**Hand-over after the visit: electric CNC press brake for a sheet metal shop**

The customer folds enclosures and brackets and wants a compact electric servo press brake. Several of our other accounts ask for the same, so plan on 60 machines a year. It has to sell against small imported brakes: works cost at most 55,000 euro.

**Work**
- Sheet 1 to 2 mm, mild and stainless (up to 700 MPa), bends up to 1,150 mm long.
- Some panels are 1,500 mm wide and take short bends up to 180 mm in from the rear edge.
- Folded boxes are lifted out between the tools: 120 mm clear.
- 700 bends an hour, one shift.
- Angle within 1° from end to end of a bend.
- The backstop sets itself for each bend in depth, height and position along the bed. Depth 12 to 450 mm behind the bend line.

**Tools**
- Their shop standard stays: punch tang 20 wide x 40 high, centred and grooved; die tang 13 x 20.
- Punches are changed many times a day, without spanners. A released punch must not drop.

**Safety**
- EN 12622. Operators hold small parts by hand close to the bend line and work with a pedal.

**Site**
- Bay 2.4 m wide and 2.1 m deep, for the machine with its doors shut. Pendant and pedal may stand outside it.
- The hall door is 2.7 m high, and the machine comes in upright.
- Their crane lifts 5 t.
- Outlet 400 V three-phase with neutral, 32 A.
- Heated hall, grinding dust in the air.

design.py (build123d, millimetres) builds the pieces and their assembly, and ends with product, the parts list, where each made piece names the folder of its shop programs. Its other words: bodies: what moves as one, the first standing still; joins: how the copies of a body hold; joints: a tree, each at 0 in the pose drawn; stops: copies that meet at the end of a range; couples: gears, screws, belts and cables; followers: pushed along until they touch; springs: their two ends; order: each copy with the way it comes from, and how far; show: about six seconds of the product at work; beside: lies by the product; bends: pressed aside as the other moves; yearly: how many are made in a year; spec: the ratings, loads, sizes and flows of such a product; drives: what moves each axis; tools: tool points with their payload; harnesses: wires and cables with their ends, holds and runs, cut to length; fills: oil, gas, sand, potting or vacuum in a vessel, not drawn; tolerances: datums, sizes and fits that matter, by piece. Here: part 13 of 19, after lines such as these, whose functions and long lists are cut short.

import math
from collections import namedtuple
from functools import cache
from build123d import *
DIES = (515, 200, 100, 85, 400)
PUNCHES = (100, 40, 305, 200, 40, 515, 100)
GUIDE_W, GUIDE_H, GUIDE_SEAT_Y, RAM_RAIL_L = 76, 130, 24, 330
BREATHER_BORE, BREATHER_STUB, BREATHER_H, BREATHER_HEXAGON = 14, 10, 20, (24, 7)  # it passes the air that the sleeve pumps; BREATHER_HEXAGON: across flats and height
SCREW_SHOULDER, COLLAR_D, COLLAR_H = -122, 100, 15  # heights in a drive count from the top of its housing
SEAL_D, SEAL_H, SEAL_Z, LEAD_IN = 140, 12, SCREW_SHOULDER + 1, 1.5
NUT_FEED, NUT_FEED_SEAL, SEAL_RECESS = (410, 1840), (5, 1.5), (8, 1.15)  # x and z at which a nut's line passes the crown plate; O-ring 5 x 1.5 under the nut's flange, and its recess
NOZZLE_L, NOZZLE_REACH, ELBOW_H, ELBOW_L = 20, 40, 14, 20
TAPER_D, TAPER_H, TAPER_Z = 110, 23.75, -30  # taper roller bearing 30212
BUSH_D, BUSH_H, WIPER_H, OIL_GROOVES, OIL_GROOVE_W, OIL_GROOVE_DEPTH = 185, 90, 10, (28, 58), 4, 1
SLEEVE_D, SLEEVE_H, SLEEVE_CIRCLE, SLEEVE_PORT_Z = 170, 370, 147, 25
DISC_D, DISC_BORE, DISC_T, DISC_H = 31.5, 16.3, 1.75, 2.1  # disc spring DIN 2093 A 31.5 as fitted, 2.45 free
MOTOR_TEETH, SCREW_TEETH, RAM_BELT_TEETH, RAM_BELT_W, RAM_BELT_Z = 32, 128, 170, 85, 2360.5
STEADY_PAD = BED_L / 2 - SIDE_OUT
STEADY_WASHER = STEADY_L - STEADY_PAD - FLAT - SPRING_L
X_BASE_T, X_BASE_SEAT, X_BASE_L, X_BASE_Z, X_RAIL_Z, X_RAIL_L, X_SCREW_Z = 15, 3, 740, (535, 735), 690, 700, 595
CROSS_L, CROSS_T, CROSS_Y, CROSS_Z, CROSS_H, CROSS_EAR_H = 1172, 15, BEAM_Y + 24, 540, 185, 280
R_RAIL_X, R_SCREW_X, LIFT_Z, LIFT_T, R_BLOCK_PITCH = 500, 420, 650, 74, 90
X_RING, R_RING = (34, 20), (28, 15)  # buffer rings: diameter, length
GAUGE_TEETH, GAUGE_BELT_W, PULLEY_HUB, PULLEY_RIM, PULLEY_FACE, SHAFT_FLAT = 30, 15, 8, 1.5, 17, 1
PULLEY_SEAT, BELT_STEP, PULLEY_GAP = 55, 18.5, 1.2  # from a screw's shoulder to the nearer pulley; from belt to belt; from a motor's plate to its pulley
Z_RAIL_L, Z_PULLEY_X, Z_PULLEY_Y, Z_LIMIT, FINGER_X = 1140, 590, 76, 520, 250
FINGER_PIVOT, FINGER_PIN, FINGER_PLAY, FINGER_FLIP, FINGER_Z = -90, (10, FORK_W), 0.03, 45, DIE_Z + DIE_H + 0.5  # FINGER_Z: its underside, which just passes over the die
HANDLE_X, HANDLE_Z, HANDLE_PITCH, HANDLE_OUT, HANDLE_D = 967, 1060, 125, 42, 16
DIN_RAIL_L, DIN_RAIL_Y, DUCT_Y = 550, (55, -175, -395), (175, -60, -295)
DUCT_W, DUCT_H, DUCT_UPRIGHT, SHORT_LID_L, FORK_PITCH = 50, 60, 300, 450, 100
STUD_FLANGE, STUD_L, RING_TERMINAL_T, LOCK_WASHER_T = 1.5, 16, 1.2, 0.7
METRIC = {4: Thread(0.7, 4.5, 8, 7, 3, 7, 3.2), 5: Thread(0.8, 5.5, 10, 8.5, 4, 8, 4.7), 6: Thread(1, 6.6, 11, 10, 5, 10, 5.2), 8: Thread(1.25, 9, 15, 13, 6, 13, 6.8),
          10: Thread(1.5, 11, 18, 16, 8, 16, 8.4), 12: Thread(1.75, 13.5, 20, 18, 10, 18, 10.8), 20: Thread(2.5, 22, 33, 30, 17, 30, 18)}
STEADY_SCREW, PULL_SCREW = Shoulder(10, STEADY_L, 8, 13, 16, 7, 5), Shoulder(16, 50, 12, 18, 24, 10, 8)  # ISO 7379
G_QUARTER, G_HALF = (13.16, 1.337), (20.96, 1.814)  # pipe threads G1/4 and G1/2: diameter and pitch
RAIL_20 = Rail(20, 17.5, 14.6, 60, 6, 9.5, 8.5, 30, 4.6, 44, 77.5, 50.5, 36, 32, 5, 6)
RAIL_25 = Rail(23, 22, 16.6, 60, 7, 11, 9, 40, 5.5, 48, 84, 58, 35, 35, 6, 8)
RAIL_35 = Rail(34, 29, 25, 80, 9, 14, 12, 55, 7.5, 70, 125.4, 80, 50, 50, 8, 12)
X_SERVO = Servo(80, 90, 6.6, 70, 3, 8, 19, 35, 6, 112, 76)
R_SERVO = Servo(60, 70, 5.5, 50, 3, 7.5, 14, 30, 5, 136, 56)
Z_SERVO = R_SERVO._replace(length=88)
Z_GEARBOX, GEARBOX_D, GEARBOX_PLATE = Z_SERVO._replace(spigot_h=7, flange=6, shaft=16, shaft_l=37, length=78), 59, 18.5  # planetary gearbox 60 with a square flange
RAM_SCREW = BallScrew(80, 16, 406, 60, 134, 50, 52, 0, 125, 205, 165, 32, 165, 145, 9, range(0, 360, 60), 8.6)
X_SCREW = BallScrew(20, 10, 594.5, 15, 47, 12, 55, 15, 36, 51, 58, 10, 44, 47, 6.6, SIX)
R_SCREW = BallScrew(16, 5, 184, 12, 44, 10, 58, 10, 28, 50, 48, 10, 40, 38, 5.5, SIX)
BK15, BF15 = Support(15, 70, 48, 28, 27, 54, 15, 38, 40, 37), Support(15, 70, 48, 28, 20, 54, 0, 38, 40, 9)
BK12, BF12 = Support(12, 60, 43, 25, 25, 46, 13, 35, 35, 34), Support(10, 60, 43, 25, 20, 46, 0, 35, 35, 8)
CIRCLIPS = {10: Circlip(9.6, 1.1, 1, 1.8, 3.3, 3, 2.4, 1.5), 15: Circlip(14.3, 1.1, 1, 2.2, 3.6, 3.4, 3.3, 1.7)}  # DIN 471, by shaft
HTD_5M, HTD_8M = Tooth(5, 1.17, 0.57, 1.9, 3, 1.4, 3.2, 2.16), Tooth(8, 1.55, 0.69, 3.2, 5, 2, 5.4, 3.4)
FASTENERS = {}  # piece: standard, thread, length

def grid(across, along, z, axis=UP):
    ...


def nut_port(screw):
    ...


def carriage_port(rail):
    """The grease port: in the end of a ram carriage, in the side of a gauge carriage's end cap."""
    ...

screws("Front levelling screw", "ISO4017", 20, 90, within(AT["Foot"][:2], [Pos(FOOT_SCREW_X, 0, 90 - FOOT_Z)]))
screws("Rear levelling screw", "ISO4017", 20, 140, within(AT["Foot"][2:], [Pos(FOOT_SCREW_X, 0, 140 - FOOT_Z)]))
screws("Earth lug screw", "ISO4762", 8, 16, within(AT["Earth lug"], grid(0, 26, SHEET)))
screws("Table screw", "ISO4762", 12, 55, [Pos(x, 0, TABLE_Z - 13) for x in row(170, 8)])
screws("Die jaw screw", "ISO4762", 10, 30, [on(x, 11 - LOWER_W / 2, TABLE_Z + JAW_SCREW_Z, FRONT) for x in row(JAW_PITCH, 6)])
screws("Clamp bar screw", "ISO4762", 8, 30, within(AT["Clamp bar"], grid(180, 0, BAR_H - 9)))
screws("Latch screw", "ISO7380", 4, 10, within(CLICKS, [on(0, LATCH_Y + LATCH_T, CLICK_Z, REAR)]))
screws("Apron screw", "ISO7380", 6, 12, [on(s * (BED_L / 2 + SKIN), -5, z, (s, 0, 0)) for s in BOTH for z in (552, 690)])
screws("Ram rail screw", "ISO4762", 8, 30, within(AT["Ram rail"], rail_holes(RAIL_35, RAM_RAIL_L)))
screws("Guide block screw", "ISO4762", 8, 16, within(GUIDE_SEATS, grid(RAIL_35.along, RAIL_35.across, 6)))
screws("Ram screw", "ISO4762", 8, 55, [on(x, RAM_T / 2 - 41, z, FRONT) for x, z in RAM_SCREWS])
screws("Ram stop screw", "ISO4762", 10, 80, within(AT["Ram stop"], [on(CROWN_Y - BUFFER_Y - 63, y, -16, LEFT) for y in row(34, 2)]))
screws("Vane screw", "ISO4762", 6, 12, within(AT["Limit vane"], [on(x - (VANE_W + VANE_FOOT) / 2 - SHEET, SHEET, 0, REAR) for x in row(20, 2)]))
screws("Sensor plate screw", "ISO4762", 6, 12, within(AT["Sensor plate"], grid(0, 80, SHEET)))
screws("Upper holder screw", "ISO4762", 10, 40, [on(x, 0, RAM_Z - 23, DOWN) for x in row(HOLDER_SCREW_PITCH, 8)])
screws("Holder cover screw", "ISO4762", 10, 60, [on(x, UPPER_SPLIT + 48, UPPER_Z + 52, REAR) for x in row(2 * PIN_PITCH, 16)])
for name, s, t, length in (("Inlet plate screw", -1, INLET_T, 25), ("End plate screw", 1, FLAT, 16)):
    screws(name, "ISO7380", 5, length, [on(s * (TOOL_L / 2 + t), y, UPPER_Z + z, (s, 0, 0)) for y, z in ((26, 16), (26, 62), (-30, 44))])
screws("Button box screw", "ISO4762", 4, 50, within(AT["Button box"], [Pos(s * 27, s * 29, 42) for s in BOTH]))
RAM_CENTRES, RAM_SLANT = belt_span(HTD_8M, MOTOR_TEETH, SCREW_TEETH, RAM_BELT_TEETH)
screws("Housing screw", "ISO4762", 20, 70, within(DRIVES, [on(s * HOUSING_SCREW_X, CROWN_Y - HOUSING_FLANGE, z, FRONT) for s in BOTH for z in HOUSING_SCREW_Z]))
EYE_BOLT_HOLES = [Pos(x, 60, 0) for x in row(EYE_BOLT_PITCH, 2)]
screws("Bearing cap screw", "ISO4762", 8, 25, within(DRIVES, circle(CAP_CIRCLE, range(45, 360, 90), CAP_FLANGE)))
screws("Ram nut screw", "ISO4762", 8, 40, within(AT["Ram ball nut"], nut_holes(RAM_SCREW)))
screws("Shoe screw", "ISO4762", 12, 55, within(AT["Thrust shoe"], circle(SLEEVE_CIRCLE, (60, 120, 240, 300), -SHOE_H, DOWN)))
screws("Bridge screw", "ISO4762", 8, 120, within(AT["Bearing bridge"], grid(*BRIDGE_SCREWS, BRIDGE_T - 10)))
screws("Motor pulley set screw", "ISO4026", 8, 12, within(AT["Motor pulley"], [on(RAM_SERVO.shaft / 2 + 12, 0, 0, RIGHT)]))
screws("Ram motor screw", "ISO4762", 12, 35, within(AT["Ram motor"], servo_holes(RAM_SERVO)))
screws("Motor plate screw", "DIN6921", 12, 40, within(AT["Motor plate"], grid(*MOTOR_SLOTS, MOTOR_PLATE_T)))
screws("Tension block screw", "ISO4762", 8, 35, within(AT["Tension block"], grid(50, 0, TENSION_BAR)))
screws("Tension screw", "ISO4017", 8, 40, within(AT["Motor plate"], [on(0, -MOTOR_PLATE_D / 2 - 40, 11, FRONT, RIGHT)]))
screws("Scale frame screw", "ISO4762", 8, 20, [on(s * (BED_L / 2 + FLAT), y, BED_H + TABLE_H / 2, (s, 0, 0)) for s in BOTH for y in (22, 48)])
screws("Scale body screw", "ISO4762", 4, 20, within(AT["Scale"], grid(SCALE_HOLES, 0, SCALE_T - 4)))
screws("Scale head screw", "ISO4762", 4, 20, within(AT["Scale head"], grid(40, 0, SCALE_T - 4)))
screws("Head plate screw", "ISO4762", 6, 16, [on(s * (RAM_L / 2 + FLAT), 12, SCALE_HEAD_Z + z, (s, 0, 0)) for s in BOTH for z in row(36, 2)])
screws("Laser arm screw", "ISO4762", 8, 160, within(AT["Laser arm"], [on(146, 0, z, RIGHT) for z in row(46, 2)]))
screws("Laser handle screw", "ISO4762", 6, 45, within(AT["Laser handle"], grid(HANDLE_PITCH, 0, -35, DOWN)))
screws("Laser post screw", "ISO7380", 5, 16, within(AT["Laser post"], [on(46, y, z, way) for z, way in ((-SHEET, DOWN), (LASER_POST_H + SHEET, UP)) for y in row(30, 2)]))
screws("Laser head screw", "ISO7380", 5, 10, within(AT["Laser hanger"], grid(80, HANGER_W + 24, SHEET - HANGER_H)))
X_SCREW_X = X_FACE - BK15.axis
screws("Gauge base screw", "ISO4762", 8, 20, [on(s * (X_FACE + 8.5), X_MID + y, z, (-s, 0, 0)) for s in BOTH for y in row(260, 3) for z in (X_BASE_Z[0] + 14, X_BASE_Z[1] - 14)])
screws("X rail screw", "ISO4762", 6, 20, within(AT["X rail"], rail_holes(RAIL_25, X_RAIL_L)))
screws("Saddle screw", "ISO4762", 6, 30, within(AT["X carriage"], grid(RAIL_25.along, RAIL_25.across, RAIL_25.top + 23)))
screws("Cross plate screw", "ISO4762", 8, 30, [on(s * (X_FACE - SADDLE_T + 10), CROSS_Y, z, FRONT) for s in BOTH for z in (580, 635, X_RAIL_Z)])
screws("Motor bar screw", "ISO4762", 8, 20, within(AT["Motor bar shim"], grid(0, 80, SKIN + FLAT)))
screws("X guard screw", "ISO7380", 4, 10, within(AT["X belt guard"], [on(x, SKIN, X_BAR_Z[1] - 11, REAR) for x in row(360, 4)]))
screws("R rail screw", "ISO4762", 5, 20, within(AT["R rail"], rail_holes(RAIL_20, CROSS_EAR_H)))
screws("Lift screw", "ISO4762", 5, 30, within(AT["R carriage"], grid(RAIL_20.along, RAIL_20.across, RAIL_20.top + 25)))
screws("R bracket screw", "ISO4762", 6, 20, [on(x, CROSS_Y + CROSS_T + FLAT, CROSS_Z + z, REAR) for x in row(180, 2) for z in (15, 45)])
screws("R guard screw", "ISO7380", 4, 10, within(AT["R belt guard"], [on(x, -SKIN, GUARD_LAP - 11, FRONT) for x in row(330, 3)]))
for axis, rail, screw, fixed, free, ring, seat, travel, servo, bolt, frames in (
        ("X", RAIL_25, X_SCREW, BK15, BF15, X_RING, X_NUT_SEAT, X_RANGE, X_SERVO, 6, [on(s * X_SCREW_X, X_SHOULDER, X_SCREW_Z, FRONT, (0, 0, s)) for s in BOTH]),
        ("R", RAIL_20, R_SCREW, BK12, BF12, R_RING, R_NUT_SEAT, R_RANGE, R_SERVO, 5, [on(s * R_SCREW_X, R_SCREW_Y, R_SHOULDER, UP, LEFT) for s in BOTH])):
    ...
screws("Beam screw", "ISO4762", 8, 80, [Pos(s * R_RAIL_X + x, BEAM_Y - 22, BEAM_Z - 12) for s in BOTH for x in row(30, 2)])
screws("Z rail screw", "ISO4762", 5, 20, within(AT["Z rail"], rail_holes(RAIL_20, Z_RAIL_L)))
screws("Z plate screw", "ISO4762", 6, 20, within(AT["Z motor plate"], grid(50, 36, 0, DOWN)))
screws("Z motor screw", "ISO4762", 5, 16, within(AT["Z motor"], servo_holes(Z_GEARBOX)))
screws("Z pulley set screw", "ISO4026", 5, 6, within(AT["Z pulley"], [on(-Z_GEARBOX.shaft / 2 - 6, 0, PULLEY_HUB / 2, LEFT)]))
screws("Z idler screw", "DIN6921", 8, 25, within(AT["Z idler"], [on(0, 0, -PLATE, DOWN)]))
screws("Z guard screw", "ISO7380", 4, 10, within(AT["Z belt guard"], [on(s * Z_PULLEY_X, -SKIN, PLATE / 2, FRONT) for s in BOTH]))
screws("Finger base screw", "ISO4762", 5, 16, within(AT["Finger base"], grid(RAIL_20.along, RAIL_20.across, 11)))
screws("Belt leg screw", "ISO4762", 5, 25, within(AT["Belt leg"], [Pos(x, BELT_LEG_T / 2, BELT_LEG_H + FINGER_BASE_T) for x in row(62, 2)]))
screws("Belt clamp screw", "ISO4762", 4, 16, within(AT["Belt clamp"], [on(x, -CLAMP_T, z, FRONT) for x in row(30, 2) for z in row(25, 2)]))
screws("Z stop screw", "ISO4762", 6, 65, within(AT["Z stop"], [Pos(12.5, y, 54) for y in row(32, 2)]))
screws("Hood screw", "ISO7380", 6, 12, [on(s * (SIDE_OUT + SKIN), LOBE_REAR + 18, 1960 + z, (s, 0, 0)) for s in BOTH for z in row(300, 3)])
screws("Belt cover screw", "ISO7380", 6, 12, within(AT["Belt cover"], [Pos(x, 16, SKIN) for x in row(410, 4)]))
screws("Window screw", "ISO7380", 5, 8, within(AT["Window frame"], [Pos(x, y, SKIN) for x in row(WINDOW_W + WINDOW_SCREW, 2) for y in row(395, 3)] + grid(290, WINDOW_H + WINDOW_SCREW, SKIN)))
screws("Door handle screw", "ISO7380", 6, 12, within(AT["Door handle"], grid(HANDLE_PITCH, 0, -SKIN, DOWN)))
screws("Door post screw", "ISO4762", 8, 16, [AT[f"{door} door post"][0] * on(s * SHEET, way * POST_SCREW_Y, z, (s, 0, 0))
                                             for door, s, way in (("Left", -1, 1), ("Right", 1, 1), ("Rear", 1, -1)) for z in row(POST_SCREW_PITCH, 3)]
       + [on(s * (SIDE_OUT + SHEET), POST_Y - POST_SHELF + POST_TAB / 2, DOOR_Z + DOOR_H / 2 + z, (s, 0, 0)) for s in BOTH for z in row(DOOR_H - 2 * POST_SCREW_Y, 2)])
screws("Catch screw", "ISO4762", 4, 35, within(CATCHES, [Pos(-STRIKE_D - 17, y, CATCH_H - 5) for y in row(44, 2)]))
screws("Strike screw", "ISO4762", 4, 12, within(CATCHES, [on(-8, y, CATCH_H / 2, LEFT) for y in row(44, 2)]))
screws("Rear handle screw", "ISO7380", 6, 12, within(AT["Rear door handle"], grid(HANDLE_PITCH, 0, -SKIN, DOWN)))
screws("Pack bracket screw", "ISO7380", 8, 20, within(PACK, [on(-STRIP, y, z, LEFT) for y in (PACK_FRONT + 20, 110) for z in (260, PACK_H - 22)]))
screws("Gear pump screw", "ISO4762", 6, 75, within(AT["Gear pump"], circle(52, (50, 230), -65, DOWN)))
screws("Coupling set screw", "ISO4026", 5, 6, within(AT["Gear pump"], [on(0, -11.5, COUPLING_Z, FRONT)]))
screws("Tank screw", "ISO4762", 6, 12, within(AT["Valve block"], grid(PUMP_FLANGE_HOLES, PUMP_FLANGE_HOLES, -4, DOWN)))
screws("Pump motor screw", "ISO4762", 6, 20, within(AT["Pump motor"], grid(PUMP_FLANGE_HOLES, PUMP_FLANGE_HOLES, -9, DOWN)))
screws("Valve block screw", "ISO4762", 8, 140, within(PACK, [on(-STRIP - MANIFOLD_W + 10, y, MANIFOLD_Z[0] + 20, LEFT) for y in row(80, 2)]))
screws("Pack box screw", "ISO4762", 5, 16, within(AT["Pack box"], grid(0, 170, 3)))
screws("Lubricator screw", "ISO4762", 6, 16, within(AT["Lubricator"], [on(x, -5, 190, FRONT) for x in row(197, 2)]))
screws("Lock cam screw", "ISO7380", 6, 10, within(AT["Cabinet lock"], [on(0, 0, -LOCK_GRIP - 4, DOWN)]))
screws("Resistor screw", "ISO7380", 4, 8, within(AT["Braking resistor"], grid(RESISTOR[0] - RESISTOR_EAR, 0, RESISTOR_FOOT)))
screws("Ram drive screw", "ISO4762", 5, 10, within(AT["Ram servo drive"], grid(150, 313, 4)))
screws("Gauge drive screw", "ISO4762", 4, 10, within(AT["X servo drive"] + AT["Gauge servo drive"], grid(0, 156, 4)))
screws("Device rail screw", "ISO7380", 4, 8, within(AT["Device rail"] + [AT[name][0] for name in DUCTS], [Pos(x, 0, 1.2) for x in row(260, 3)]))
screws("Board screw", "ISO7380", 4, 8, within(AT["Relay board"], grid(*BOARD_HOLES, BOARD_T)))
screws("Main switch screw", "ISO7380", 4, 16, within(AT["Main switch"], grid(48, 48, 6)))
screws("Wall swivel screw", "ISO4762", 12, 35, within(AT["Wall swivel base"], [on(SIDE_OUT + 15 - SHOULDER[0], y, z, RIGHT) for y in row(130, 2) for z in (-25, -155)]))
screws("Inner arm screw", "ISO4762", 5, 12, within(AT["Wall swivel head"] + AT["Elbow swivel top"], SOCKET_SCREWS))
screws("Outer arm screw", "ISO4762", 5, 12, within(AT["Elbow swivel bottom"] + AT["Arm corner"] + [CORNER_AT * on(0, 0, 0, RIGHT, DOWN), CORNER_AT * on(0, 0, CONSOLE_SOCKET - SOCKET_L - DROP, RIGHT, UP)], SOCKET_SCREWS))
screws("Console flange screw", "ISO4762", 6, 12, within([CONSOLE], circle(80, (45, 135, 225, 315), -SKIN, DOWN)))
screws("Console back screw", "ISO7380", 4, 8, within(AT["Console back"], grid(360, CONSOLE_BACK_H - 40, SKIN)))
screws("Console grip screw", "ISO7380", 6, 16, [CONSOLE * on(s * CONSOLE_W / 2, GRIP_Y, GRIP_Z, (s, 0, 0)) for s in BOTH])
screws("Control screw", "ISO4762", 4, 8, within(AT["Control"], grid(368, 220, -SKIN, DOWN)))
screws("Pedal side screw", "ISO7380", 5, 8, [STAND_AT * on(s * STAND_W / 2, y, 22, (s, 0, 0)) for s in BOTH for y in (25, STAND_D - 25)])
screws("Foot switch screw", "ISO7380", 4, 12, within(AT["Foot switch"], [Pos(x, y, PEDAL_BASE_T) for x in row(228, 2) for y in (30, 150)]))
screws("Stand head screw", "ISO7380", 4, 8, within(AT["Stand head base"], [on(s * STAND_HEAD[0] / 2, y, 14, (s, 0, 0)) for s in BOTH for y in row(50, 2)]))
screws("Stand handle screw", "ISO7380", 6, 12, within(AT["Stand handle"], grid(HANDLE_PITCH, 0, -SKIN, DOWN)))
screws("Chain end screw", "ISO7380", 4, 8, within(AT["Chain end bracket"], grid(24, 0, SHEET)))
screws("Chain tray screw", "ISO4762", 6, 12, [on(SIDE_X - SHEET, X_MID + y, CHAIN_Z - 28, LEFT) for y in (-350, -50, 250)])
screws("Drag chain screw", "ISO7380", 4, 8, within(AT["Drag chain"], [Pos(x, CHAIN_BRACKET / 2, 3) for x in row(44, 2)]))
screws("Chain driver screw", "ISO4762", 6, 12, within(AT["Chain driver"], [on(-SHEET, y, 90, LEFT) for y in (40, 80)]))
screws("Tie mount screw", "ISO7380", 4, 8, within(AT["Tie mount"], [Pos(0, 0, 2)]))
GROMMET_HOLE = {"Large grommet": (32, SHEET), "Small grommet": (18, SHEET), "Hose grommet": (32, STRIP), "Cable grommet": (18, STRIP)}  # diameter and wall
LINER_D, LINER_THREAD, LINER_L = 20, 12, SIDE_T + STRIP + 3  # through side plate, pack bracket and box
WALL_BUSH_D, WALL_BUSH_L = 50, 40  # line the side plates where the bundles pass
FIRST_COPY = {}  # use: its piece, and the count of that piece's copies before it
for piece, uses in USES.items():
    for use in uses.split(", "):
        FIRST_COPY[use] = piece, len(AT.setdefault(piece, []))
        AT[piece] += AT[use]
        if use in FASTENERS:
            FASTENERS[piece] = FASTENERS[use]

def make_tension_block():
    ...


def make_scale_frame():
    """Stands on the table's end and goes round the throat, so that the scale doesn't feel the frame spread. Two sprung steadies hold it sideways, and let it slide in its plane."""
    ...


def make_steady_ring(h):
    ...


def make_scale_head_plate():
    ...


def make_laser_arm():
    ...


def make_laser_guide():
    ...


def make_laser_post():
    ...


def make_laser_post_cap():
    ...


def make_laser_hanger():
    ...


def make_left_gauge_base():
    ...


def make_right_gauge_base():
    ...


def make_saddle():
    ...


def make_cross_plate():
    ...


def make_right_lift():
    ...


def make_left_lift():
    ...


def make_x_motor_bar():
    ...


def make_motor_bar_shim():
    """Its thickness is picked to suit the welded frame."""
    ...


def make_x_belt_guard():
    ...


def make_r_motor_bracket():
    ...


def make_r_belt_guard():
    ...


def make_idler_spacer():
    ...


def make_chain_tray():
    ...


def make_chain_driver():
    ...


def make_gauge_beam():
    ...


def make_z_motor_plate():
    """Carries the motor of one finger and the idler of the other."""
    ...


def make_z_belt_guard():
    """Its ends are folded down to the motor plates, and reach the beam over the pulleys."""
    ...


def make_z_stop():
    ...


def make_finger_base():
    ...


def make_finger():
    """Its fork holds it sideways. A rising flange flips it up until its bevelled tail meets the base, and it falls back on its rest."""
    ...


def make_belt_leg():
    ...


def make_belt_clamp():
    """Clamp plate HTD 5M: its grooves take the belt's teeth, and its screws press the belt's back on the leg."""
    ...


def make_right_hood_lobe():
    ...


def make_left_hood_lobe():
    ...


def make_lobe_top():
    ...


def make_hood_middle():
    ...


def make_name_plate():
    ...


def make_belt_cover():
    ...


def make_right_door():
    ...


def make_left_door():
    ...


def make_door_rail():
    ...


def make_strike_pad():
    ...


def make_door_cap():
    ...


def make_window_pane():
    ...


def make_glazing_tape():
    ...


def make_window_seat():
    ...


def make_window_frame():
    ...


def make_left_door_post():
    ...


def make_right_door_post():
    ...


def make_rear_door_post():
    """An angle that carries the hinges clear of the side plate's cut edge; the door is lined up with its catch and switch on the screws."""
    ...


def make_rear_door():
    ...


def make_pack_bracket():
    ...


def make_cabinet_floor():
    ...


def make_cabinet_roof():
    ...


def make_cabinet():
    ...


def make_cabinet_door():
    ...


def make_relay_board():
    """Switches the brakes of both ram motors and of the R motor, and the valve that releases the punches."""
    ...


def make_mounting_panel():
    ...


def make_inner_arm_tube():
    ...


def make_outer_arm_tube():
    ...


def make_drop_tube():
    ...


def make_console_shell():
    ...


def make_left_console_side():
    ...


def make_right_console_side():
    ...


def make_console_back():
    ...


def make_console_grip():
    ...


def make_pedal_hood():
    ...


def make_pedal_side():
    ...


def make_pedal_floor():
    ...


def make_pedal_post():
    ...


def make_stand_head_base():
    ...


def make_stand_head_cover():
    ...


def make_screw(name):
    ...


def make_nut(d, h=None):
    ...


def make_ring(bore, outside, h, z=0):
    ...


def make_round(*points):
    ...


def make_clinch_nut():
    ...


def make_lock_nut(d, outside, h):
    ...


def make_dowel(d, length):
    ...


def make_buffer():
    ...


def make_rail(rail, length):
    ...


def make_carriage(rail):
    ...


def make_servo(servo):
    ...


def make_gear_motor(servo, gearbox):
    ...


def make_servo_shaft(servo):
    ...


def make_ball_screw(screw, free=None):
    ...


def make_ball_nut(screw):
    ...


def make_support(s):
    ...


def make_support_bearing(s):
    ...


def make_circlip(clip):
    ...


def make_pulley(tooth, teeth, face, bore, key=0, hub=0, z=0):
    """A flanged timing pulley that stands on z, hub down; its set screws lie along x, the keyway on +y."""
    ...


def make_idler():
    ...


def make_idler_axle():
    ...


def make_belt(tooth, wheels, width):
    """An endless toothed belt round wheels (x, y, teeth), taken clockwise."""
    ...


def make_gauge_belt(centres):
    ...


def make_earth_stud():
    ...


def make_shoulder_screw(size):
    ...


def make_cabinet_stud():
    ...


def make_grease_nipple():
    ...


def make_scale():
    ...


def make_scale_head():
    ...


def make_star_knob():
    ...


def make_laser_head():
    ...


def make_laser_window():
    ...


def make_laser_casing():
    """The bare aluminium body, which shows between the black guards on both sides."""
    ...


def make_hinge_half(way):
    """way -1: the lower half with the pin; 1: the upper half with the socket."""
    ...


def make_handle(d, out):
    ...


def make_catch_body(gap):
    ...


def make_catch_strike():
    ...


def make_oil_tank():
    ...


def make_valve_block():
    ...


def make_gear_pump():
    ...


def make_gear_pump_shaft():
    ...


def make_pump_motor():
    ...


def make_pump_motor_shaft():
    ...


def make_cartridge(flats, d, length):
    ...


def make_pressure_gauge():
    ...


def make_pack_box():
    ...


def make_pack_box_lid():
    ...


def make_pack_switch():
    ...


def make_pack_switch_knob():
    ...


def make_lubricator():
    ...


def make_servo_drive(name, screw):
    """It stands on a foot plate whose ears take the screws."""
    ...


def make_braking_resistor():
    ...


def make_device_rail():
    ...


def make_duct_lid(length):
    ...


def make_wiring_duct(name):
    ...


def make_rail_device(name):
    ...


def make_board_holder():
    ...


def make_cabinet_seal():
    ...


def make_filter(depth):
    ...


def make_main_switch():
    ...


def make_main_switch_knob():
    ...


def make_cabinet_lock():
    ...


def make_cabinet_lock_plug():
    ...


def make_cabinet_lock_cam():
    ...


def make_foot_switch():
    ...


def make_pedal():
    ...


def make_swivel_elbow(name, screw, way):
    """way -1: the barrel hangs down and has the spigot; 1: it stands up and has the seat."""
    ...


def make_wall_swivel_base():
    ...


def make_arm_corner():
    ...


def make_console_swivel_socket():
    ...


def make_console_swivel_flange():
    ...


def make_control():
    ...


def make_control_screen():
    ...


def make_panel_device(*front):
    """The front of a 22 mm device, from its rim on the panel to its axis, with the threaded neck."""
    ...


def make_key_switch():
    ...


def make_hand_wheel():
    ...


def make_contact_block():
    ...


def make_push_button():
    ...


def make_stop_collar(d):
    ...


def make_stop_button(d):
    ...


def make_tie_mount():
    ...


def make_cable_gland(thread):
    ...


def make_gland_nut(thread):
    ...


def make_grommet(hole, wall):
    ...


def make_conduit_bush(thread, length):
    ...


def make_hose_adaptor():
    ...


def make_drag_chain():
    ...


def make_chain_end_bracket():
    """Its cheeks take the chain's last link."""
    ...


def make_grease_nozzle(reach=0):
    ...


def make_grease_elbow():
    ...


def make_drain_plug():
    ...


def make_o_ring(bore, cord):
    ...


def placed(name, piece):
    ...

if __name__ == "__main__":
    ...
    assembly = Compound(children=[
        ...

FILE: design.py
        *placed("Ram belt", make_belt(HTD_8M, [(0, 0, MOTOR_TEETH), (RAM_CENTRES, 0, SCREW_TEETH)], RAM_BELT_W)),  # Ram belt
        *placed("Motor pulley set screw", make_screw("Motor pulley set screw")),  # Motor pulley set screw
        *placed("Cap screw M12x35", make_screw("Cap screw M12x35")),  # Cap screw M12x35
        *placed("Motor plate screw", make_screw("Motor plate screw")),  # Motor plate screw
        *placed("Tension block", make_tension_block()),  # Tension block
        *placed("Tension block screw", make_screw("Tension block screw")),  # Tension block screw
        *placed("Tension screw", make_screw("Tension screw")),  # Tension screw
        *placed("Tension nut", make_nut(8, 4)),  # Tension nut
        *placed("Scale frame", make_scale_frame()),  # Scale frame
        *placed("Steady pad", make_steady_ring(STEADY_PAD)),  # Steady pad
        *placed("Steady washer", make_steady_ring(STEADY_WASHER)),  # Steady washer
        *placed("Steady screw", make_shoulder_screw(STEADY_SCREW)),  # Steady screw
        *placed("Cap screw M8x20", make_screw("Cap screw M8x20")),  # Cap screw M8x20
        *placed("Scale", make_scale()),  # Scale
        *placed("Scale head", make_scale_head()),  # Scale head
        *placed("Scale head plate", make_scale_head_plate()),  # Scale head plate
        *placed("Scale screw", make_screw("Scale screw")),  # Scale screw
        *placed("Head plate screw", make_screw("Head plate screw")),  # Head plate screw
        *placed("Laser arm", make_laser_arm()),  # Laser arm
        *placed("Laser guide", make_laser_guide()),  # Laser guide
        *placed("Laser arm screw", make_screw("Laser arm screw")),  # Laser arm screw
        *placed("Laser knob", make_star_knob()),  # Laser knob
        *placed("Laser post", make_laser_post()),  # Laser post
        *placed("Laser post cap", make_laser_post_cap()),  # Laser post cap
        *placed("Laser hanger", make_laser_hanger()),  # Laser hanger
        *placed("Laser head", make_laser_head()),  # Laser head
        *placed("Laser window", make_laser_window()),  # Laser window
        *placed("Laser casing", make_laser_casing()),  # Laser casing
        *placed("Laser handle", make_handle(HANDLE_D, HANDLE_OUT)),  # Laser handle
        *placed("Laser handle screw", make_screw("Laser handle screw")),  # Laser handle screw
        *placed("Laser post screw", make_screw("Laser post screw")),  # Laser post screw
        *placed("Laser head screw", make_screw("Laser head screw")),  # Laser head screw
        *placed("Left gauge base", make_left_gauge_base()),  # Left gauge base
        *placed("Right gauge base", make_right_gauge_base()),  # Right gauge base
        *placed("X rail", make_rail(RAIL_25, X_RAIL_L)),  # X rail
        *placed("X carriage", make_carriage(RAIL_25)),  # X carriage
        *placed("Cap screw M6x20", make_screw("Cap screw M6x20")),  # Cap screw M6x20
        *placed("Saddle", make_saddle()),  # Saddle
        *placed("Saddle screw", make_screw("Saddle screw")),  # Saddle screw
        *placed("Cross plate", make_cross_plate()),  # Cross plate
        *placed("X motor", make_servo(X_SERVO)),  # X motor
        *placed("X motor shaft", make_servo_shaft(X_SERVO)),  # X motor shaft
        *placed("X motor bar", make_x_motor_bar()),  # X motor bar
        *placed("Motor bar shim", make_motor_bar_shim()),  # Motor bar shim
        *placed("R rail", make_rail(RAIL_20, CROSS_EAR_H)),  # R rail
        *placed("R carriage", make_carriage(RAIL_20)),  # R carriage
        *placed("Cap screw M5x20", make_screw("Cap screw M5x20")),  # Cap screw M5x20
        *placed("Left lift", make_left_lift()),  # Left lift
        *placed("Right lift", make_right_lift()),  # Right lift
        *placed("Lift screw", make_screw("Lift screw")),  # Lift screw
        *placed("R motor", make_servo(R_SERVO)),  # R motor
        *placed("R motor shaft", make_servo_shaft(R_SERVO)),  # R motor shaft
        *placed("R motor bracket", make_r_motor_bracket()),  # R motor bracket
        *placed("X ball screw", make_ball_screw(X_SCREW, BF15)),  # X ball screw
        *placed("X ball nut", make_ball_nut(X_SCREW)),  # X ball nut
        *placed("X fixed support", make_support(BK15)),  # X fixed support
        *placed("X fixed bearing", make_support_bearing(BK15)),  # X fixed bearing
        *placed("X lock nut", make_lock_nut(15, 25, 8)),  # X lock nut
        *placed("X free support", make_support(BF15)),  # X free support
        *placed("X free bearing", make_support_bearing(BF15)),  # X free bearing
        *placed("X circlip", make_circlip(CIRCLIPS[X_SCREW.tail])),  # X circlip
        *placed("X buffer ring", make_ring(X_SCREW.d + 4.5, *X_RING)),  # X buffer ring
        *placed("X pulley", make_pulley(HTD_5M, GAUGE_TEETH, PULLEY_FACE, X_SCREW.end, hub=PULLEY_HUB)),  # X pulley
        *placed("X belt", make_gauge_belt(X_SCREW_X)),  # X belt
        *placed("Gauge idler", make_idler()),  # Gauge idler
        *placed("Gauge idler axle", make_idler_axle()),  # Gauge idler axle
        *placed("Long idler screw", make_screw("Long idler screw")),  # Long idler screw
        *placed("Short idler screw", make_screw("Short idler screw")),  # Short idler screw
        *placed("X belt guard", make_x_belt_guard()),  # X belt guard
        *placed("Button screw M4x10", make_screw("Button screw M4x10")),  # Button screw M4x10
        *placed("Gauge nipple", make_grease_nipple()),  # Gauge nipple
        *placed("X motor pulley", make_pulley(HTD_5M, GAUGE_TEETH, PULLEY_FACE + BELT_STEP, X_SERVO.shaft, X_SERVO.key, PULLEY_HUB)),  # X motor pulley
        *placed("Support screw", make_screw("Support screw")),  # Support screw
        *placed("X motor screw", make_screw("X motor screw")),  # X motor screw
        *placed("Gauge pulley set screw", make_screw("Gauge pulley set screw")),  # Gauge pulley set screw
        *placed("R ball screw", make_ball_screw(R_SCREW, BF12)),  # R ball screw
        *placed("R ball nut", make_ball_nut(R_SCREW)),  # R ball nut
        *placed("R fixed support", make_support(BK12)),  # R fixed support
        *placed("R fixed bearing", make_support_bearing(BK12)),  # R fixed bearing
        *placed("R lock nut", make_lock_nut(12, 22, 8)),  # R lock nut
        *placed("R free support", make_support(BF12)),  # R free support
        *placed("R free bearing", make_support_bearing(BF12)),  # R free bearing
        *placed("R circlip", make_circlip(CIRCLIPS[R_SCREW.tail])),  # R circlip

        *placed("R buffer ring", make_ring(R_SCREW.d + 4.5, *R_RING)),  # R buffer ring
        *placed("R pulley", make_pulley(HTD_5M, GAUGE_TEETH, PULLEY_FACE, R_SCREW.end, hub=PULLEY_HUB)),  # R pulley
        *placed("R belt", make_gauge_belt(R_SCREW_X)),  # R belt
        *placed("R belt guard", make_r_belt_guard()),  # R belt guard
        *placed("Idler spacer", make_idler_spacer()),  # Idler spacer
        *placed("R motor pulley", make_pulley(HTD_5M, GAUGE_TEETH, PULLEY_FACE + BELT_STEP, R_SERVO.shaft, R_SERVO.key, PULLEY_HUB)),  # R motor pulley
        *placed("R motor screw", make_screw("R motor screw")),  # R motor screw
        *placed("Gauge beam", make_gauge_beam()),  # Gauge beam
        *placed("Z rail", make_rail(RAIL_20, Z_RAIL_L)),  # Z rail
        *placed("Beam screw", make_screw("Beam screw")),  # Beam screw
        *placed("Z motor plate", make_z_motor_plate()),  # Z motor plate
        *placed("Z motor shaft", make_servo_shaft(Z_GEARBOX)),  # Z motor shaft
        *placed("Z motor", make_gear_motor(Z_SERVO, Z_GEARBOX)),  # Z motor
        *placed("Cap screw M5x16", make_screw("Cap screw M5x16")),  # Cap screw M5x16
        *placed("Z pulley", make_pulley(HTD_5M, GAUGE_TEETH, PULLEY_FACE, Z_GEARBOX.shaft, Z_GEARBOX.key, PULLEY_HUB)),  # Z pulley
        *placed("Z belt", make_belt(HTD_5M, [(0, 0, GAUGE_TEETH), (2 * Z_PULLEY_X, 0, GAUGE_TEETH)], GAUGE_BELT_W)),  # Z belt
        *placed("Z belt guard", make_z_belt_guard()),  # Z belt guard
        *placed("Z carriage", make_carriage(RAIL_20)),  # Z carriage
        *placed("Finger base", make_finger_base()),  # Finger base
        *placed("Belt leg", make_belt_leg()),  # Belt leg
        *placed("Belt clamp", make_belt_clamp()),  # Belt clamp
        *placed("Belt leg screw", make_screw("Belt leg screw")),  # Belt leg screw
        *placed("Belt clamp screw", make_screw("Belt clamp screw")),  # Belt clamp screw
        *placed("Finger", make_finger()),  # Finger
        *placed("Finger pin", make_dowel(*FINGER_PIN)),  # Finger pin
        *placed("Z stop", make_z_stop()),  # Z stop
        *placed("Z buffer", make_buffer()),  # Z buffer
        *placed("Z stop screw", make_screw("Z stop screw")),  # Z stop screw
        *placed("Left hood lobe", make_left_hood_lobe()),  # Left hood lobe
        *placed("Right hood lobe", make_right_hood_lobe()),  # Right hood lobe
        *placed("Lobe top", make_lobe_top()),  # Lobe top
        *placed("Hood middle", make_hood_middle()),  # Hood middle
        *placed("Hood lifting nut", make_nut(10)),  # Hood lifting nut
        *placed("Name plate", make_name_plate()),  # Name plate
        *placed("Belt cover", make_belt_cover()),  # Belt cover
        *placed("Left door", make_left_door()),  # Left door
        *placed("Right door", make_right_door()),  # Right door
        *placed("Door rail", make_door_rail()),  # Door rail
        *placed("Door cap", make_door_cap()),  # Door cap
        *placed("Window pane", make_window_pane()),  # Window pane
        *placed("Window seat", make_window_seat()),  # Window seat
        *placed("Glazing tape", make_glazing_tape()),  # Glazing tape
        *placed("Window frame", make_window_frame()),  # Window frame
        *placed("Window screw", make_screw("Window screw")),  # Window screw
        *placed("Door handle", make_handle(HANDLE_D, HANDLE_OUT)),  # Door handle
        *placed("Left door post", make_left_door_post()),  # Left door post
        *placed("Right door post", make_right_door_post()),  # Right door post
        *placed("Rear door post", make_rear_door_post()),  # Rear door post
        *placed("Door post screw", make_screw("Door post screw")),  # Door post screw
        *placed("Rear door", make_rear_door()),  # Rear door
        *placed("Hinge pin half", make_hinge_half(-1)),  # Hinge pin half
        *placed("Hinge socket half", make_hinge_half(1)),  # Hinge socket half
        *placed("Strike pad", make_strike_pad()),  # Strike pad
        *placed("Door catch", make_catch_body(0)),  # Door catch
        *placed("Catch strike", make_catch_strike()),  # Catch strike
        *placed("Door switch", make_catch_body(3)),  # Door switch
        *placed("Switch actuator", make_catch_strike()),  # Switch actuator
        *placed("Catch screw", make_screw("Catch screw")),  # Catch screw
        *placed("Strike screw", make_screw("Strike screw")),  # Strike screw
        *placed("Rear door handle", make_handle(HANDLE_D, HANDLE_OUT)),  # Rear door handle
        *placed("Pack bracket", make_pack_bracket()),  # Pack bracket
        *placed("Pack bracket screw", make_screw("Pack bracket screw")),  # Pack bracket screw
        *placed("Oil tank", make_oil_tank()),  # Oil tank
        *placed("Filler cap", make_round((0, -10), (15, -10), (15, 0), (22, 0), (22, 24, 4), (0, 24))),  # Filler cap
        *placed("Valve block", make_valve_block()),  # Valve block
        *placed("Gear pump", make_gear_pump()),  # Gear pump
        *placed("Gear pump shaft", make_gear_pump_shaft()),  # Gear pump shaft
        *placed("Pump motor", make_pump_motor()),  # Pump motor
        *placed("Pump motor shaft", make_pump_motor_shaft()),  # Pump motor shaft
        *placed("Release valve", make_cartridge(24, 40, 78)),  # Release valve
        *placed("Pressure switch", make_cartridge(22, 28, 70)),  # Pressure switch
        *placed("Relief valve", make_cartridge(24, 20, 42)),  # Relief valve
        *placed("Check valve", make_cartridge(22, 16, 22)),  # Check valve
        *placed("Pressure gauge", make_pressure_gauge()),  # Pressure gauge
        *placed("Gear pump screw", make_screw("Gear pump screw")),  # Gear pump screw
        *placed("Coupling set screw", make_screw("Coupling set screw")),  # Coupling set screw
        *placed("Valve block screw", make_screw("Valve block screw")),  # Valve block screw
        *placed("Pack box", make_pack_box()),  # Pack box
        *placed("Pack box screw", make_screw("Pack box screw")),  # Pack box screw
        *placed("Pack box lid", make_pack_box_lid()),  # Pack box lid
        *placed("Pack switch", make_pack_switch()),  # Pack switch
        *placed("Pack switch knob", make_pack_switch_knob()),  # Pack switch knob
        *placed("Lubricator", make_lubricator()),  # Lubricator
        *placed("Lubricator screw", make_screw("Lubricator screw")),  # Lubricator screw
        *placed("Cabinet", make_cabinet()),  # Cabinet
        *placed("Cabinet floor", make_cabinet_floor()),  # Cabinet floor
        *placed("Cabinet roof", make_cabinet_roof()),  # Cabinet roof
        *placed("Cabinet seal", make_cabinet_seal()),  # Cabinet seal
        *placed("Cabinet door", make_cabinet_door()),  # Cabinet door
        *placed("Cabinet lock", make_cabinet_lock()),  # Cabinet lock
        *placed("Cabinet lock plug", make_cabinet_lock_plug()),  # Cabinet lock plug
        *placed("Cabinet lock cam", make_cabinet_lock_cam()),  # Cabinet lock cam
        *placed("Cabinet lock nut", make_ring(22, 29, 5, -5)),  # Cabinet lock nut
        *placed("Lock cam screw", make_screw("Lock cam screw")),  # Lock cam screw
        *placed("Cabinet stud", make_cabinet_stud()),  # Cabinet stud
        *placed("Mounting panel", make_mounting_panel()),  # Mounting panel
        *placed("Panel nut", make_nut(8)),  # Panel nut
        *placed("Ram servo drive", make_servo_drive("Ram servo drive", "Ram drive screw")),  # Ram servo drive
        *placed("X servo drive", make_servo_drive("X servo drive", "Gauge drive screw")),  # X servo drive
        *placed("Gauge servo drive", make_servo_drive("Gauge servo drive", "Gauge drive screw")),  # Gauge servo drive
        *placed("Braking resistor", make_braking_resistor()),  # Braking resistor
        *placed("Ram drive screw", make_screw("Ram drive screw")),  # Ram drive screw
        *placed("Gauge drive screw", make_screw("Gauge drive screw")),  # Gauge drive screw
        *placed("Device rail", make_device_rail()),  # Device rail
        *placed("Upper duct", make_wiring_duct("Upper duct")),  # Upper duct
        *placed("Middle duct", make_wiring_duct("Middle duct")),  # Middle duct
        *placed("Lower duct", make_wiring_duct("Lower duct")),  # Lower duct
        *placed("Upright duct", make_wiring_duct("Upright duct")),  # Upright duct
        *placed("Duct lid", make_duct_lid(DIN_RAIL_L)),  # Duct lid
        *placed("Short duct lid", make_duct_lid(SHORT_LID_L)),  # Short duct lid
        *placed("Earth stud", make_earth_stud()),  # Earth stud
        *placed("Earth lock washer", make_ring(6.4, 11, LOCK_WASHER_T)),  # Earth lock washer
        *placed("Earth nut", make_nut(6)),  # Earth nut
        *placed("Earth bar", make_rail_device("Earth bar")),  # Earth bar
        *placed("End clamp", make_rail_device("End clamp")),  # End clamp
        *placed("Main breaker", make_rail_device("Main breaker")),  # Main breaker
        *placed("Branch breaker", make_rail_device("Branch breaker")),  # Branch breaker
        *placed("Control breaker", make_rail_device("Control breaker")),  # Control breaker
        *placed("Contactor", make_rail_device("Contactor")),  # Contactor
        *placed("Power supply", make_rail_device("Power supply")),  # Power supply
        *placed("Safety controller", make_rail_device("Safety controller")),  # Safety controller
        *placed("Input output module", make_rail_device("Input output module")),  # Input output module
        *placed("Board holder", make_board_holder()),  # Board holder
        *placed("Relay board", make_relay_board()),  # Relay board
        *placed("Terminal row", make_rail_device("Terminal row")),  # Terminal row
        *placed("Pump terminals", make_rail_device("Pump terminals")),  # Pump terminals
        *placed("Mains terminals", make_rail_device("Mains terminals")),  # Mains terminals
        *placed("Filter fan", make_filter(105)),  # Filter fan
        *placed("Outlet filter", make_filter(15)),  # Outlet filter
        *placed("Main switch", make_main_switch()),  # Main switch
        *placed("Main switch knob", make_main_switch_knob()),  # Main switch knob
        *placed("Main switch screw", make_screw("Main switch screw")),  # Main switch screw
        *placed("Wall swivel base", make_wall_swivel_base()),  # Wall swivel base
        *placed("Wall swivel head", make_swivel_elbow("Wall swivel head", "Inner arm screw", -1)),  # Wall swivel head
        *placed("Elbow swivel top", make_swivel_elbow("Elbow swivel top", "Inner arm screw", -1)),  # Elbow swivel top
        *placed("Elbow swivel bottom", make_swivel_elbow("Elbow swivel bottom", "Outer arm screw", 1)),  # Elbow swivel bottom
        *placed("Arm corner", make_arm_corner()),  # Arm corner
        *placed("Inner arm tube", make_inner_arm_tube()),  # Inner arm tube
        *placed("Outer arm tube", make_outer_arm_tube()),  # Outer arm tube
        *placed("Drop tube", make_drop_tube()),  # Drop tube
        *placed("Console swivel socket", make_console_swivel_socket()),  # Console swivel socket
        *placed("Arm socket screw", make_screw("Arm socket screw")),  # Arm socket screw
        *placed("Console swivel flange", make_console_swivel_flange()),  # Console swivel flange
        *placed("Console shell", make_console_shell()),  # Console shell
        *placed("Left console side", make_left_console_side()),  # Left console side
        *placed("Right console side", make_right_console_side()),  # Right console side
        *placed("Console back", make_console_back()),  # Console back
        *placed("Short button screw", make_screw("Short button screw")),  # Short button screw
        *placed("Clinch nut", make_clinch_nut()),  # Clinch nut
        *placed("Console grip", make_console_grip()),  # Console grip
        *placed("Console grip screw", make_screw("Console grip screw")),  # Console grip screw
        *placed("Control", make_control()),  # Control
        *placed("Control screen", make_control_screen()),  # Control screen
        *placed("Control screw", make_screw("Control screw")),  # Control screw
        *placed("Start button", make_push_button()),  # Start button
        *placed("Key switch", make_key_switch()),  # Key switch
        *placed("Hand wheel", make_hand_wheel()),  # Hand wheel
        *placed("USB port", make_panel_device((15, 0), (15, 14, 3), (0, 14))),  # USB port
        *placed("Pedal hood", make_pedal_hood()),  # Pedal hood
        *placed("Pedal floor", make_pedal_floor()),  # Pedal floor
        *placed("Pedal side", make_pedal_side()),  # Pedal side
        *placed("Pedal side screw", make_screw("Pedal side screw")),  # Pedal side screw
        *placed("Foot switch", make_foot_switch()),  # Foot switch
        *placed("Pedal", make_pedal()),  # Pedal
        *placed("Foot switch screw", make_screw("Foot switch screw")),  # Foot switch screw
        *placed("Pedal post", make_pedal_post()),  # Pedal post
        *placed("Stand head base", make_stand_head_base()),  # Stand head base
        *placed("Stand head cover", make_stand_head_cover()),  # Stand head cover
        *placed("Stand button", make_push_button()),  # Stand button
        *placed("Stand stop collar", make_stop_collar(32)),  # Stand stop collar
        *placed("Stand stop button", make_stop_button(30)),  # Stand stop button
        *placed("Console stop collar", make_stop_collar(65)),  # Console stop collar
        *placed("Console stop button", make_stop_button(40)),  # Console stop button
        *placed("Stand contact block", make_contact_block()),  # Stand contact block
        *placed("Console contact block", make_contact_block()),  # Console contact block
        *placed("USB port nut", make_ring(22, 29, 5, -5)),  # USB port nut
        *placed("Stand handle", make_handle(10, 35)),  # Stand handle
        *placed("Chain tray", make_chain_tray()),  # Chain tray
        *placed("Drag chain", make_drag_chain()),  # Drag chain
        *placed("Chain driver", make_chain_driver()),  # Chain driver
        *placed("Chain end bracket", make_chain_end_bracket()),  # Chain end bracket
        *placed("Tie mount", make_tie_mount()),  # Tie mount
        *placed("Cable gland M32", make_cable_gland(32)),  # Cable gland M32
        *placed("Gland nut M32", make_gland_nut(32)),  # Gland nut M32
        *placed("Cable gland M12", make_cable_gland(12)),  # Cable gland M12
        *placed("Gland nut M12", make_gland_nut(12)),  # Gland nut M12
        *placed("Cable gland M20", make_cable_gland(20)),  # Cable gland M20
        *placed("Gland nut M20", make_gland_nut(20)),  # Gland nut M20
        *placed("Cable gland M25", make_cable_gland(25)),  # Cable gland M25
        *placed("Gland nut M25", make_gland_nut(25)),  # Gland nut M25
        *placed("Large grommet", make_grommet(*GROMMET_HOLE["Large grommet"])),  # Large grommet
        *placed("Small grommet", make_grommet(*GROMMET_HOLE["Small grommet"])),  # Small grommet
        *placed("Hose grommet", make_grommet(*GROMMET_HOLE["Hose grommet"])),  # Hose grommet
        *placed("Cable grommet", make_grommet(*GROMMET_HOLE["Cable grommet"])),  # Cable grommet
        *placed("Cable liner", make_conduit_bush(LINER_D, LINER_L)),  # Cable liner
        *placed("Wall bush", make_conduit_bush(WALL_BUSH_D, WALL_BUSH_L)),  # Wall bush
        *placed("Nut nozzle", make_grease_nozzle()),  # Nut nozzle
        *placed("Bearing nozzle", make_grease_nozzle(NOZZLE_REACH)),  # Bearing nozzle
        *placed("Grease elbow", make_grease_elbow()),  # Grease elbow
        *placed("Nut feed seal", make_o_ring(*NUT_FEED_SEAL)),  # Nut feed seal
        *placed("Drain plug", make_drain_plug()),  # Drain plug
        *placed("Hose adaptor", make_hose_adaptor()),  # Hose adaptor
    ])

# ================================================================ parts list
S235, S355, DC01, DX51, C45, CRMO = "mild steel S235", "structural steel S355", "steel DC01", "galvanised steel DX51D", "steel C45", "alloy steel 42CrMo4"
ALUMINIUM, BEARING_STEEL = "aluminium 6061-T6", "bearing steel 100Cr6"
BLUE, NAVY, WHITE, BLACK, GREY, OCHRE = "#004a86 paint", "#0c2f7e paint", "#f2f2f7 paint", "#1c1c20 paint", "#dcdde0 paint", "#8c7610 paint"
PIECES = {}


def made(material, finish, *names):
    for name in names:
        PIECES[name] = {"folder": name.lower().replace(" ", "_"), "material": material, "finish": finish}


def bought(text, material, finish, grams):
    """One catalogue unit; grams: {piece: its mass, or its mass and its own finish}."""
    for name, mass in grams.items():
        mass, own = mass if isinstance(mass, tuple) else (mass, finish)
        PIECES[name] = {"bought": text, "material": material, "finish": own, "grams": mass}


def xyz(point):
    return [round(v, 4) + 0 for v in point]


def threads(names, male, d, pitch, z0, z1, at=(Pos(),)):
    for name in names.split(", "):
        PIECES[name].setdefault("threads", []).extend(
            {"male": male, "d": d, "pitch": pitch, "from": xyz((place * Pos(0, 0, z0)).position), "to": xyz((place * Pos(0, 0, z1)).position)} for place in at)


made(S355, BLUE, "Bed", "Left side plate", "Right side plate", "Crown plate", "Box beam", "Ram")
made(S235, BLUE, "Motor shelf", "Shelf rib", "Rear tie", "Foot", "Motor plate", "X motor bar", "R motor bracket")
made(C45, OCHRE, "Table")
made(CRMO, "steel", "Lower holder", "Die jaw", "Clamp pin", "Spherical seat", "Spherical pad", "Thrust collar", "Finger", "Guide pivot", "Pull washer")
made(CRMO, "blackened steel", "Upper holder", "Holder cover", "Flexure block", "Punch latch", *(f"Die {n}" for n in DIES), *(f"Punch {n}" for n in PUNCHES))
made(C45, "blackened steel", "Clamp bar", "Guide block", "Ram stop", "Bearing cap")
made(C45, "steel", "Thrust sleeve")
made(C45, "zinc steel", "Punch button")
made("PTFE", "white plastic", "Steady pad", "Steady washer")
made(S355, "blackened steel", "Thrust shoe")
made(S235, "blackened steel", "Holder inlet plate", "Holder end plate", "Tension block", "Left gauge base", "Right gauge base")
made("ductile iron GJS-600", BLUE, "Drive housing")
made("bronze CuSn12", "bronze", "Guide bush", "Guide plate")
made(S235, BLACK, "Scale frame", "Scale head plate", "Pack bracket")
made(DC01, BLACK, "Laser post cap", "Laser hanger", "Rear door", "Rear door post", "X belt guard", "R belt guard", "Z belt guard")
made(ALUMINIUM, BLACK, "Laser arm", "Laser guide", "Laser post", "Gauge beam")
made(ALUMINIUM, "aluminium", "Idler spacer", "Saddle", "Cross plate", "Left lift", "Right lift", "Z motor plate", "Z stop", "Finger base", "Belt leg", "Belt clamp",
     "Screw pulley", "Bearing bridge", "Bridge leg")
made("aluminium 5052-H32", "aluminium", "Type plate", "Conformity plate", "Rating plate", "Name plate")
made(DC01, WHITE, "Apron", "Apron end", "Left hood lobe", "Right hood lobe", "Lobe top", "Hood middle", "Belt cover", "Left door", "Right door", "Door cap", "Window frame", "Left door post", "Right door post",
     "Cabinet", "Cabinet floor", "Cabinet roof", "Cabinet door", "Console shell", "Left console side", "Right console side", "Console back")
made(S235, WHITE, "Door rail", "Window seat")
made(DC01, NAVY, "Pedal hood", "Pedal side", "Stand head base", "Stand head cover")
made(S235, NAVY, "Pedal floor", "Pedal post")
made(ALUMINIUM, NAVY, "Console grip")
made(S235, GREY, "Inner arm tube", "Outer arm tube", "Drop tube")
made(DX51, "zinc steel", "Earth lug", "Mounting panel", "Chain tray", "Chain driver", "Limit vane", "Sensor plate", "Motor bar shim")
made("PC", "#0a8fd6 clear", "Window pane")
made("FR4", "green plastic", "Relay board")
made(S235, WHITE, "Strike pad")

LOCKED = ("Motor pulley set screw, Gauge pulley set screw, Coupling set screw, Lock cam screw, Guide block screw, Motor plate screw, Ram nut screw, Shoe screw, Bridge screw, Bearing cap screw, Upper holder screw, "
          "Inlet plate screw, End plate screw, Head plate screw, Scale screw, Laser post screw, Laser head screw, X motor screw, R motor screw, Belt leg screw, Belt clamp screw, Long idler screw, "
          "Short idler screw, Arm socket screw, Button screw M4x10, Cap screw M5x16, Cap screw M5x20, Cap screw M6x12, Cap screw M6x20, Cap screw M8x20, Cap screw M8x30, "
          "Cap screw M12x35").split(", ")  # they turn, or are shaken
for name, (standard, d, length) in FASTENERS.items():
    if name in (*FIRST_COPY, "Tie mount screw"):  # a tie mount comes with its screw
        continue
    lock = " with thread lock" * (name in LOCKED)
    if standard == "DIN6921":
        bought(f"hex flange bolt M{d} x {length}, class 8.8, zinc plated, DIN 6921{lock}", C45, "zinc steel", {name: {(8, 25): 19, (8, 40): 24, (12, 40): 57}[d, length]})
        threads(name, True, d, METRIC[d].pitch, 0, -length)
    else:
        PIECES[name] = {"bought": f"{standard} M{d}x{length}{lock}"}
for name, standard in (("Levelling nut", "ISO4032 M20"), ("Holder dowel", "ISO2338 10x30"), ("Table dowel", "ISO2338 12x60"), ("Tension nut", "ISO4035 M8"),
                       ("Panel nut", "ISO4032 M8"), ("Earth nut", "ISO4032 M6"), ("Clinch nut", "CLINCH M4"), ("Nut feed seal", "ORING 5x1.5")):
    PIECES[name] = {"bought": standard}

for axis, rail, size, length, rating, per_metre, grams in (("Ram", RAIL_35, 35, RAM_RAIL_L, 49.5, 6300, 1450), ("X", RAIL_25, 25, X_RAIL_L, 26.5, 3210, 510),
                                                           ("R", RAIL_20, 20, CROSS_EAR_H, 17.8, 2210, 300), ("Z", RAIL_20, 20, Z_RAIL_L, 17.8, 2210, 300)):
    kind = "with long-term lubrication units for 10000 km" if rail is RAIL_35 else "standard"
    bought(f"profile rail and carriage {size}, {kind}, {length} long, {rating} kN", BEARING_STEEL, "steel", {f"{axis} rail": round(per_metre * length / 1000), f"{axis} carriage": grams})
    threads(f"{axis} carriage", False, rail.thread, METRIC[rail.thread].pitch, 0, -rail.deep, grid(rail.along, rail.across, rail.top))
    threads(f"{axis} carriage", False, 6, 1, 0, -7, [carriage_port(rail)])
for axis, text, case, shaft in (("Ram", "180 flange, 6.5 kW, 400 V, 1000 rpm, 62 N m, peak 186 N m, top speed 3750 rpm, brake 72 N m", 40400, 4600),
                                ("X", "80 flange, 0.75 kW, 3000 rpm, 2.39 N m, peak 7.2 N m", 2088, 312), ("R", "60 flange, 0.4 kW, 3000 rpm, 1.27 N m, peak 3.8 N m, brake 1.3 N m", 1357, 203),
                                ("Z", "60 flange, 0.4 kW, 3000 rpm, 1.27 N m, peak 3.8 N m, short, high inertia 0.56 kg cm2, with planetary gearbox 3:1", 2200, 200)):
    bought(f"AC servo motor {text}, absolute encoder", ALUMINIUM, BLACK, {f"{axis} motor": case, f"{axis} motor shaft": (shaft, "steel")})

for axis, screw, rating, spindle, nut, pitch, seat, seat_l, lock_nut in (("Ram", RAM_SCREW, "high-load series, grease port in the flange face, static 1540 kN, dynamic 409", 18800, 13000, 2, TAPER_Z + TAPER_H - SCREW_SHOULDER, 18, 250),
                                                                         ("X", X_SCREW, 10, 1500, 338, 1, BK15.ring, 10, 18), ("R", R_SCREW, 7.6, 350, 220, 1, BK12.ring, 10, 15)):
    bought(f"ball screw {screw.d} x {screw.lead} with flange nut, thread {screw.thread} long, {rating} kN, ends machined", BEARING_STEEL, "steel", {f"{axis} ball screw": spindle, f"{axis} ball nut": nut})
    bought(f"precision lock nut M{screw.journal} x {pitch}", C45, "blackened steel", {f"{axis} lock nut": lock_nut})
    threads(f"{axis} ball screw", True, screw.journal, pitch, -screw.journal_l, 2 - seat)
    threads(f"{axis} lock nut", False, screw.journal, pitch, 0, seat_l - 2)
for name, text, grams, ring in (("X fixed", "BK15, fixed end, paired angular contact bearings", 508, 55), ("X free", "BF15, free end, ball bearing", 348, 19),
                                ("R fixed", "BK12, fixed end, paired angular contact bearings", 361, 39), ("R free", "BF12, free end, ball bearing", 290, 9)):
    bought(f"screw support unit {text}", C45, "blackened steel", {f"{name} support": grams, f"{name} bearing": (ring, "steel")})
bought("circlip DIN 471 for a shaft of 15", "spring steel", "blackened steel", {"X circlip": 0.7})
bought("circlip DIN 471 for a shaft of 10", "spring steel", "blackened steel", {"R circlip": 0.4})
bought("spherical roller thrust bearing 29412, 60 x 130 x 42, 390 kN", BEARING_STEEL, "steel", {"Thrust bearing shaft ring": 1700, "Thrust bearing housing ring": 900})
bought("taper roller bearing 30212, 60 x 110 x 23.75, 103 kN", BEARING_STEEL, "steel", {"Taper bearing inner ring": 620, "Taper bearing outer ring": 300})
bought("deep groove ball bearing 6012-2Z, 60 x 95 x 18, 30 kN", BEARING_STEEL, "steel", {"Outboard bearing inner ring": 190, "Outboard bearing outer ring": 230})
bought(f"radial shaft seal {COLLAR_D} x {SEAL_D} x {SEAL_H}", "rubber NBR", "black rubber", {"Lower seal": 105})
bought("radial shaft seal 50 x 72 x 8", "rubber NBR", "black rubber", {"Cap seal": 28})
bought(f"metal-cased rod wiper {SLEEVE_D} x {BUSH_D} x {WIPER_H}", "rubber NBR", "black rubber", {"Sleeve wiper": 90})
bought(f"disc spring DIN 2093 A, {DISC_D} x {DISC_BORE} x {DISC_T}, as preloaded", "spring steel", "blackened steel", {"Disc spring": 7.8})
bought("grease nipple M6, DIN 71412 C, 90 degrees", "free-cutting steel 11SMnPb30", "zinc steel", {"Gauge nipple": 9})
bought("sintered breather G1/2", "sintered bronze", "bronze", {"Breather": 45})
threads("Gauge nipple", True, 6, 1, 0, -5.5)
threads("X ball nut", False, 6, 1, 0, -7, [nut_port(X_SCREW)])
threads("R ball nut", False, 6, 1, 0, -7, [nut_port(R_SCREW)])
threads("Breather", True, *G_HALF, 0, -BREATHER_STUB)
threads("Drive housing", False, 12, 1.75, 0, -22, EYE_BOLT_HOLES)
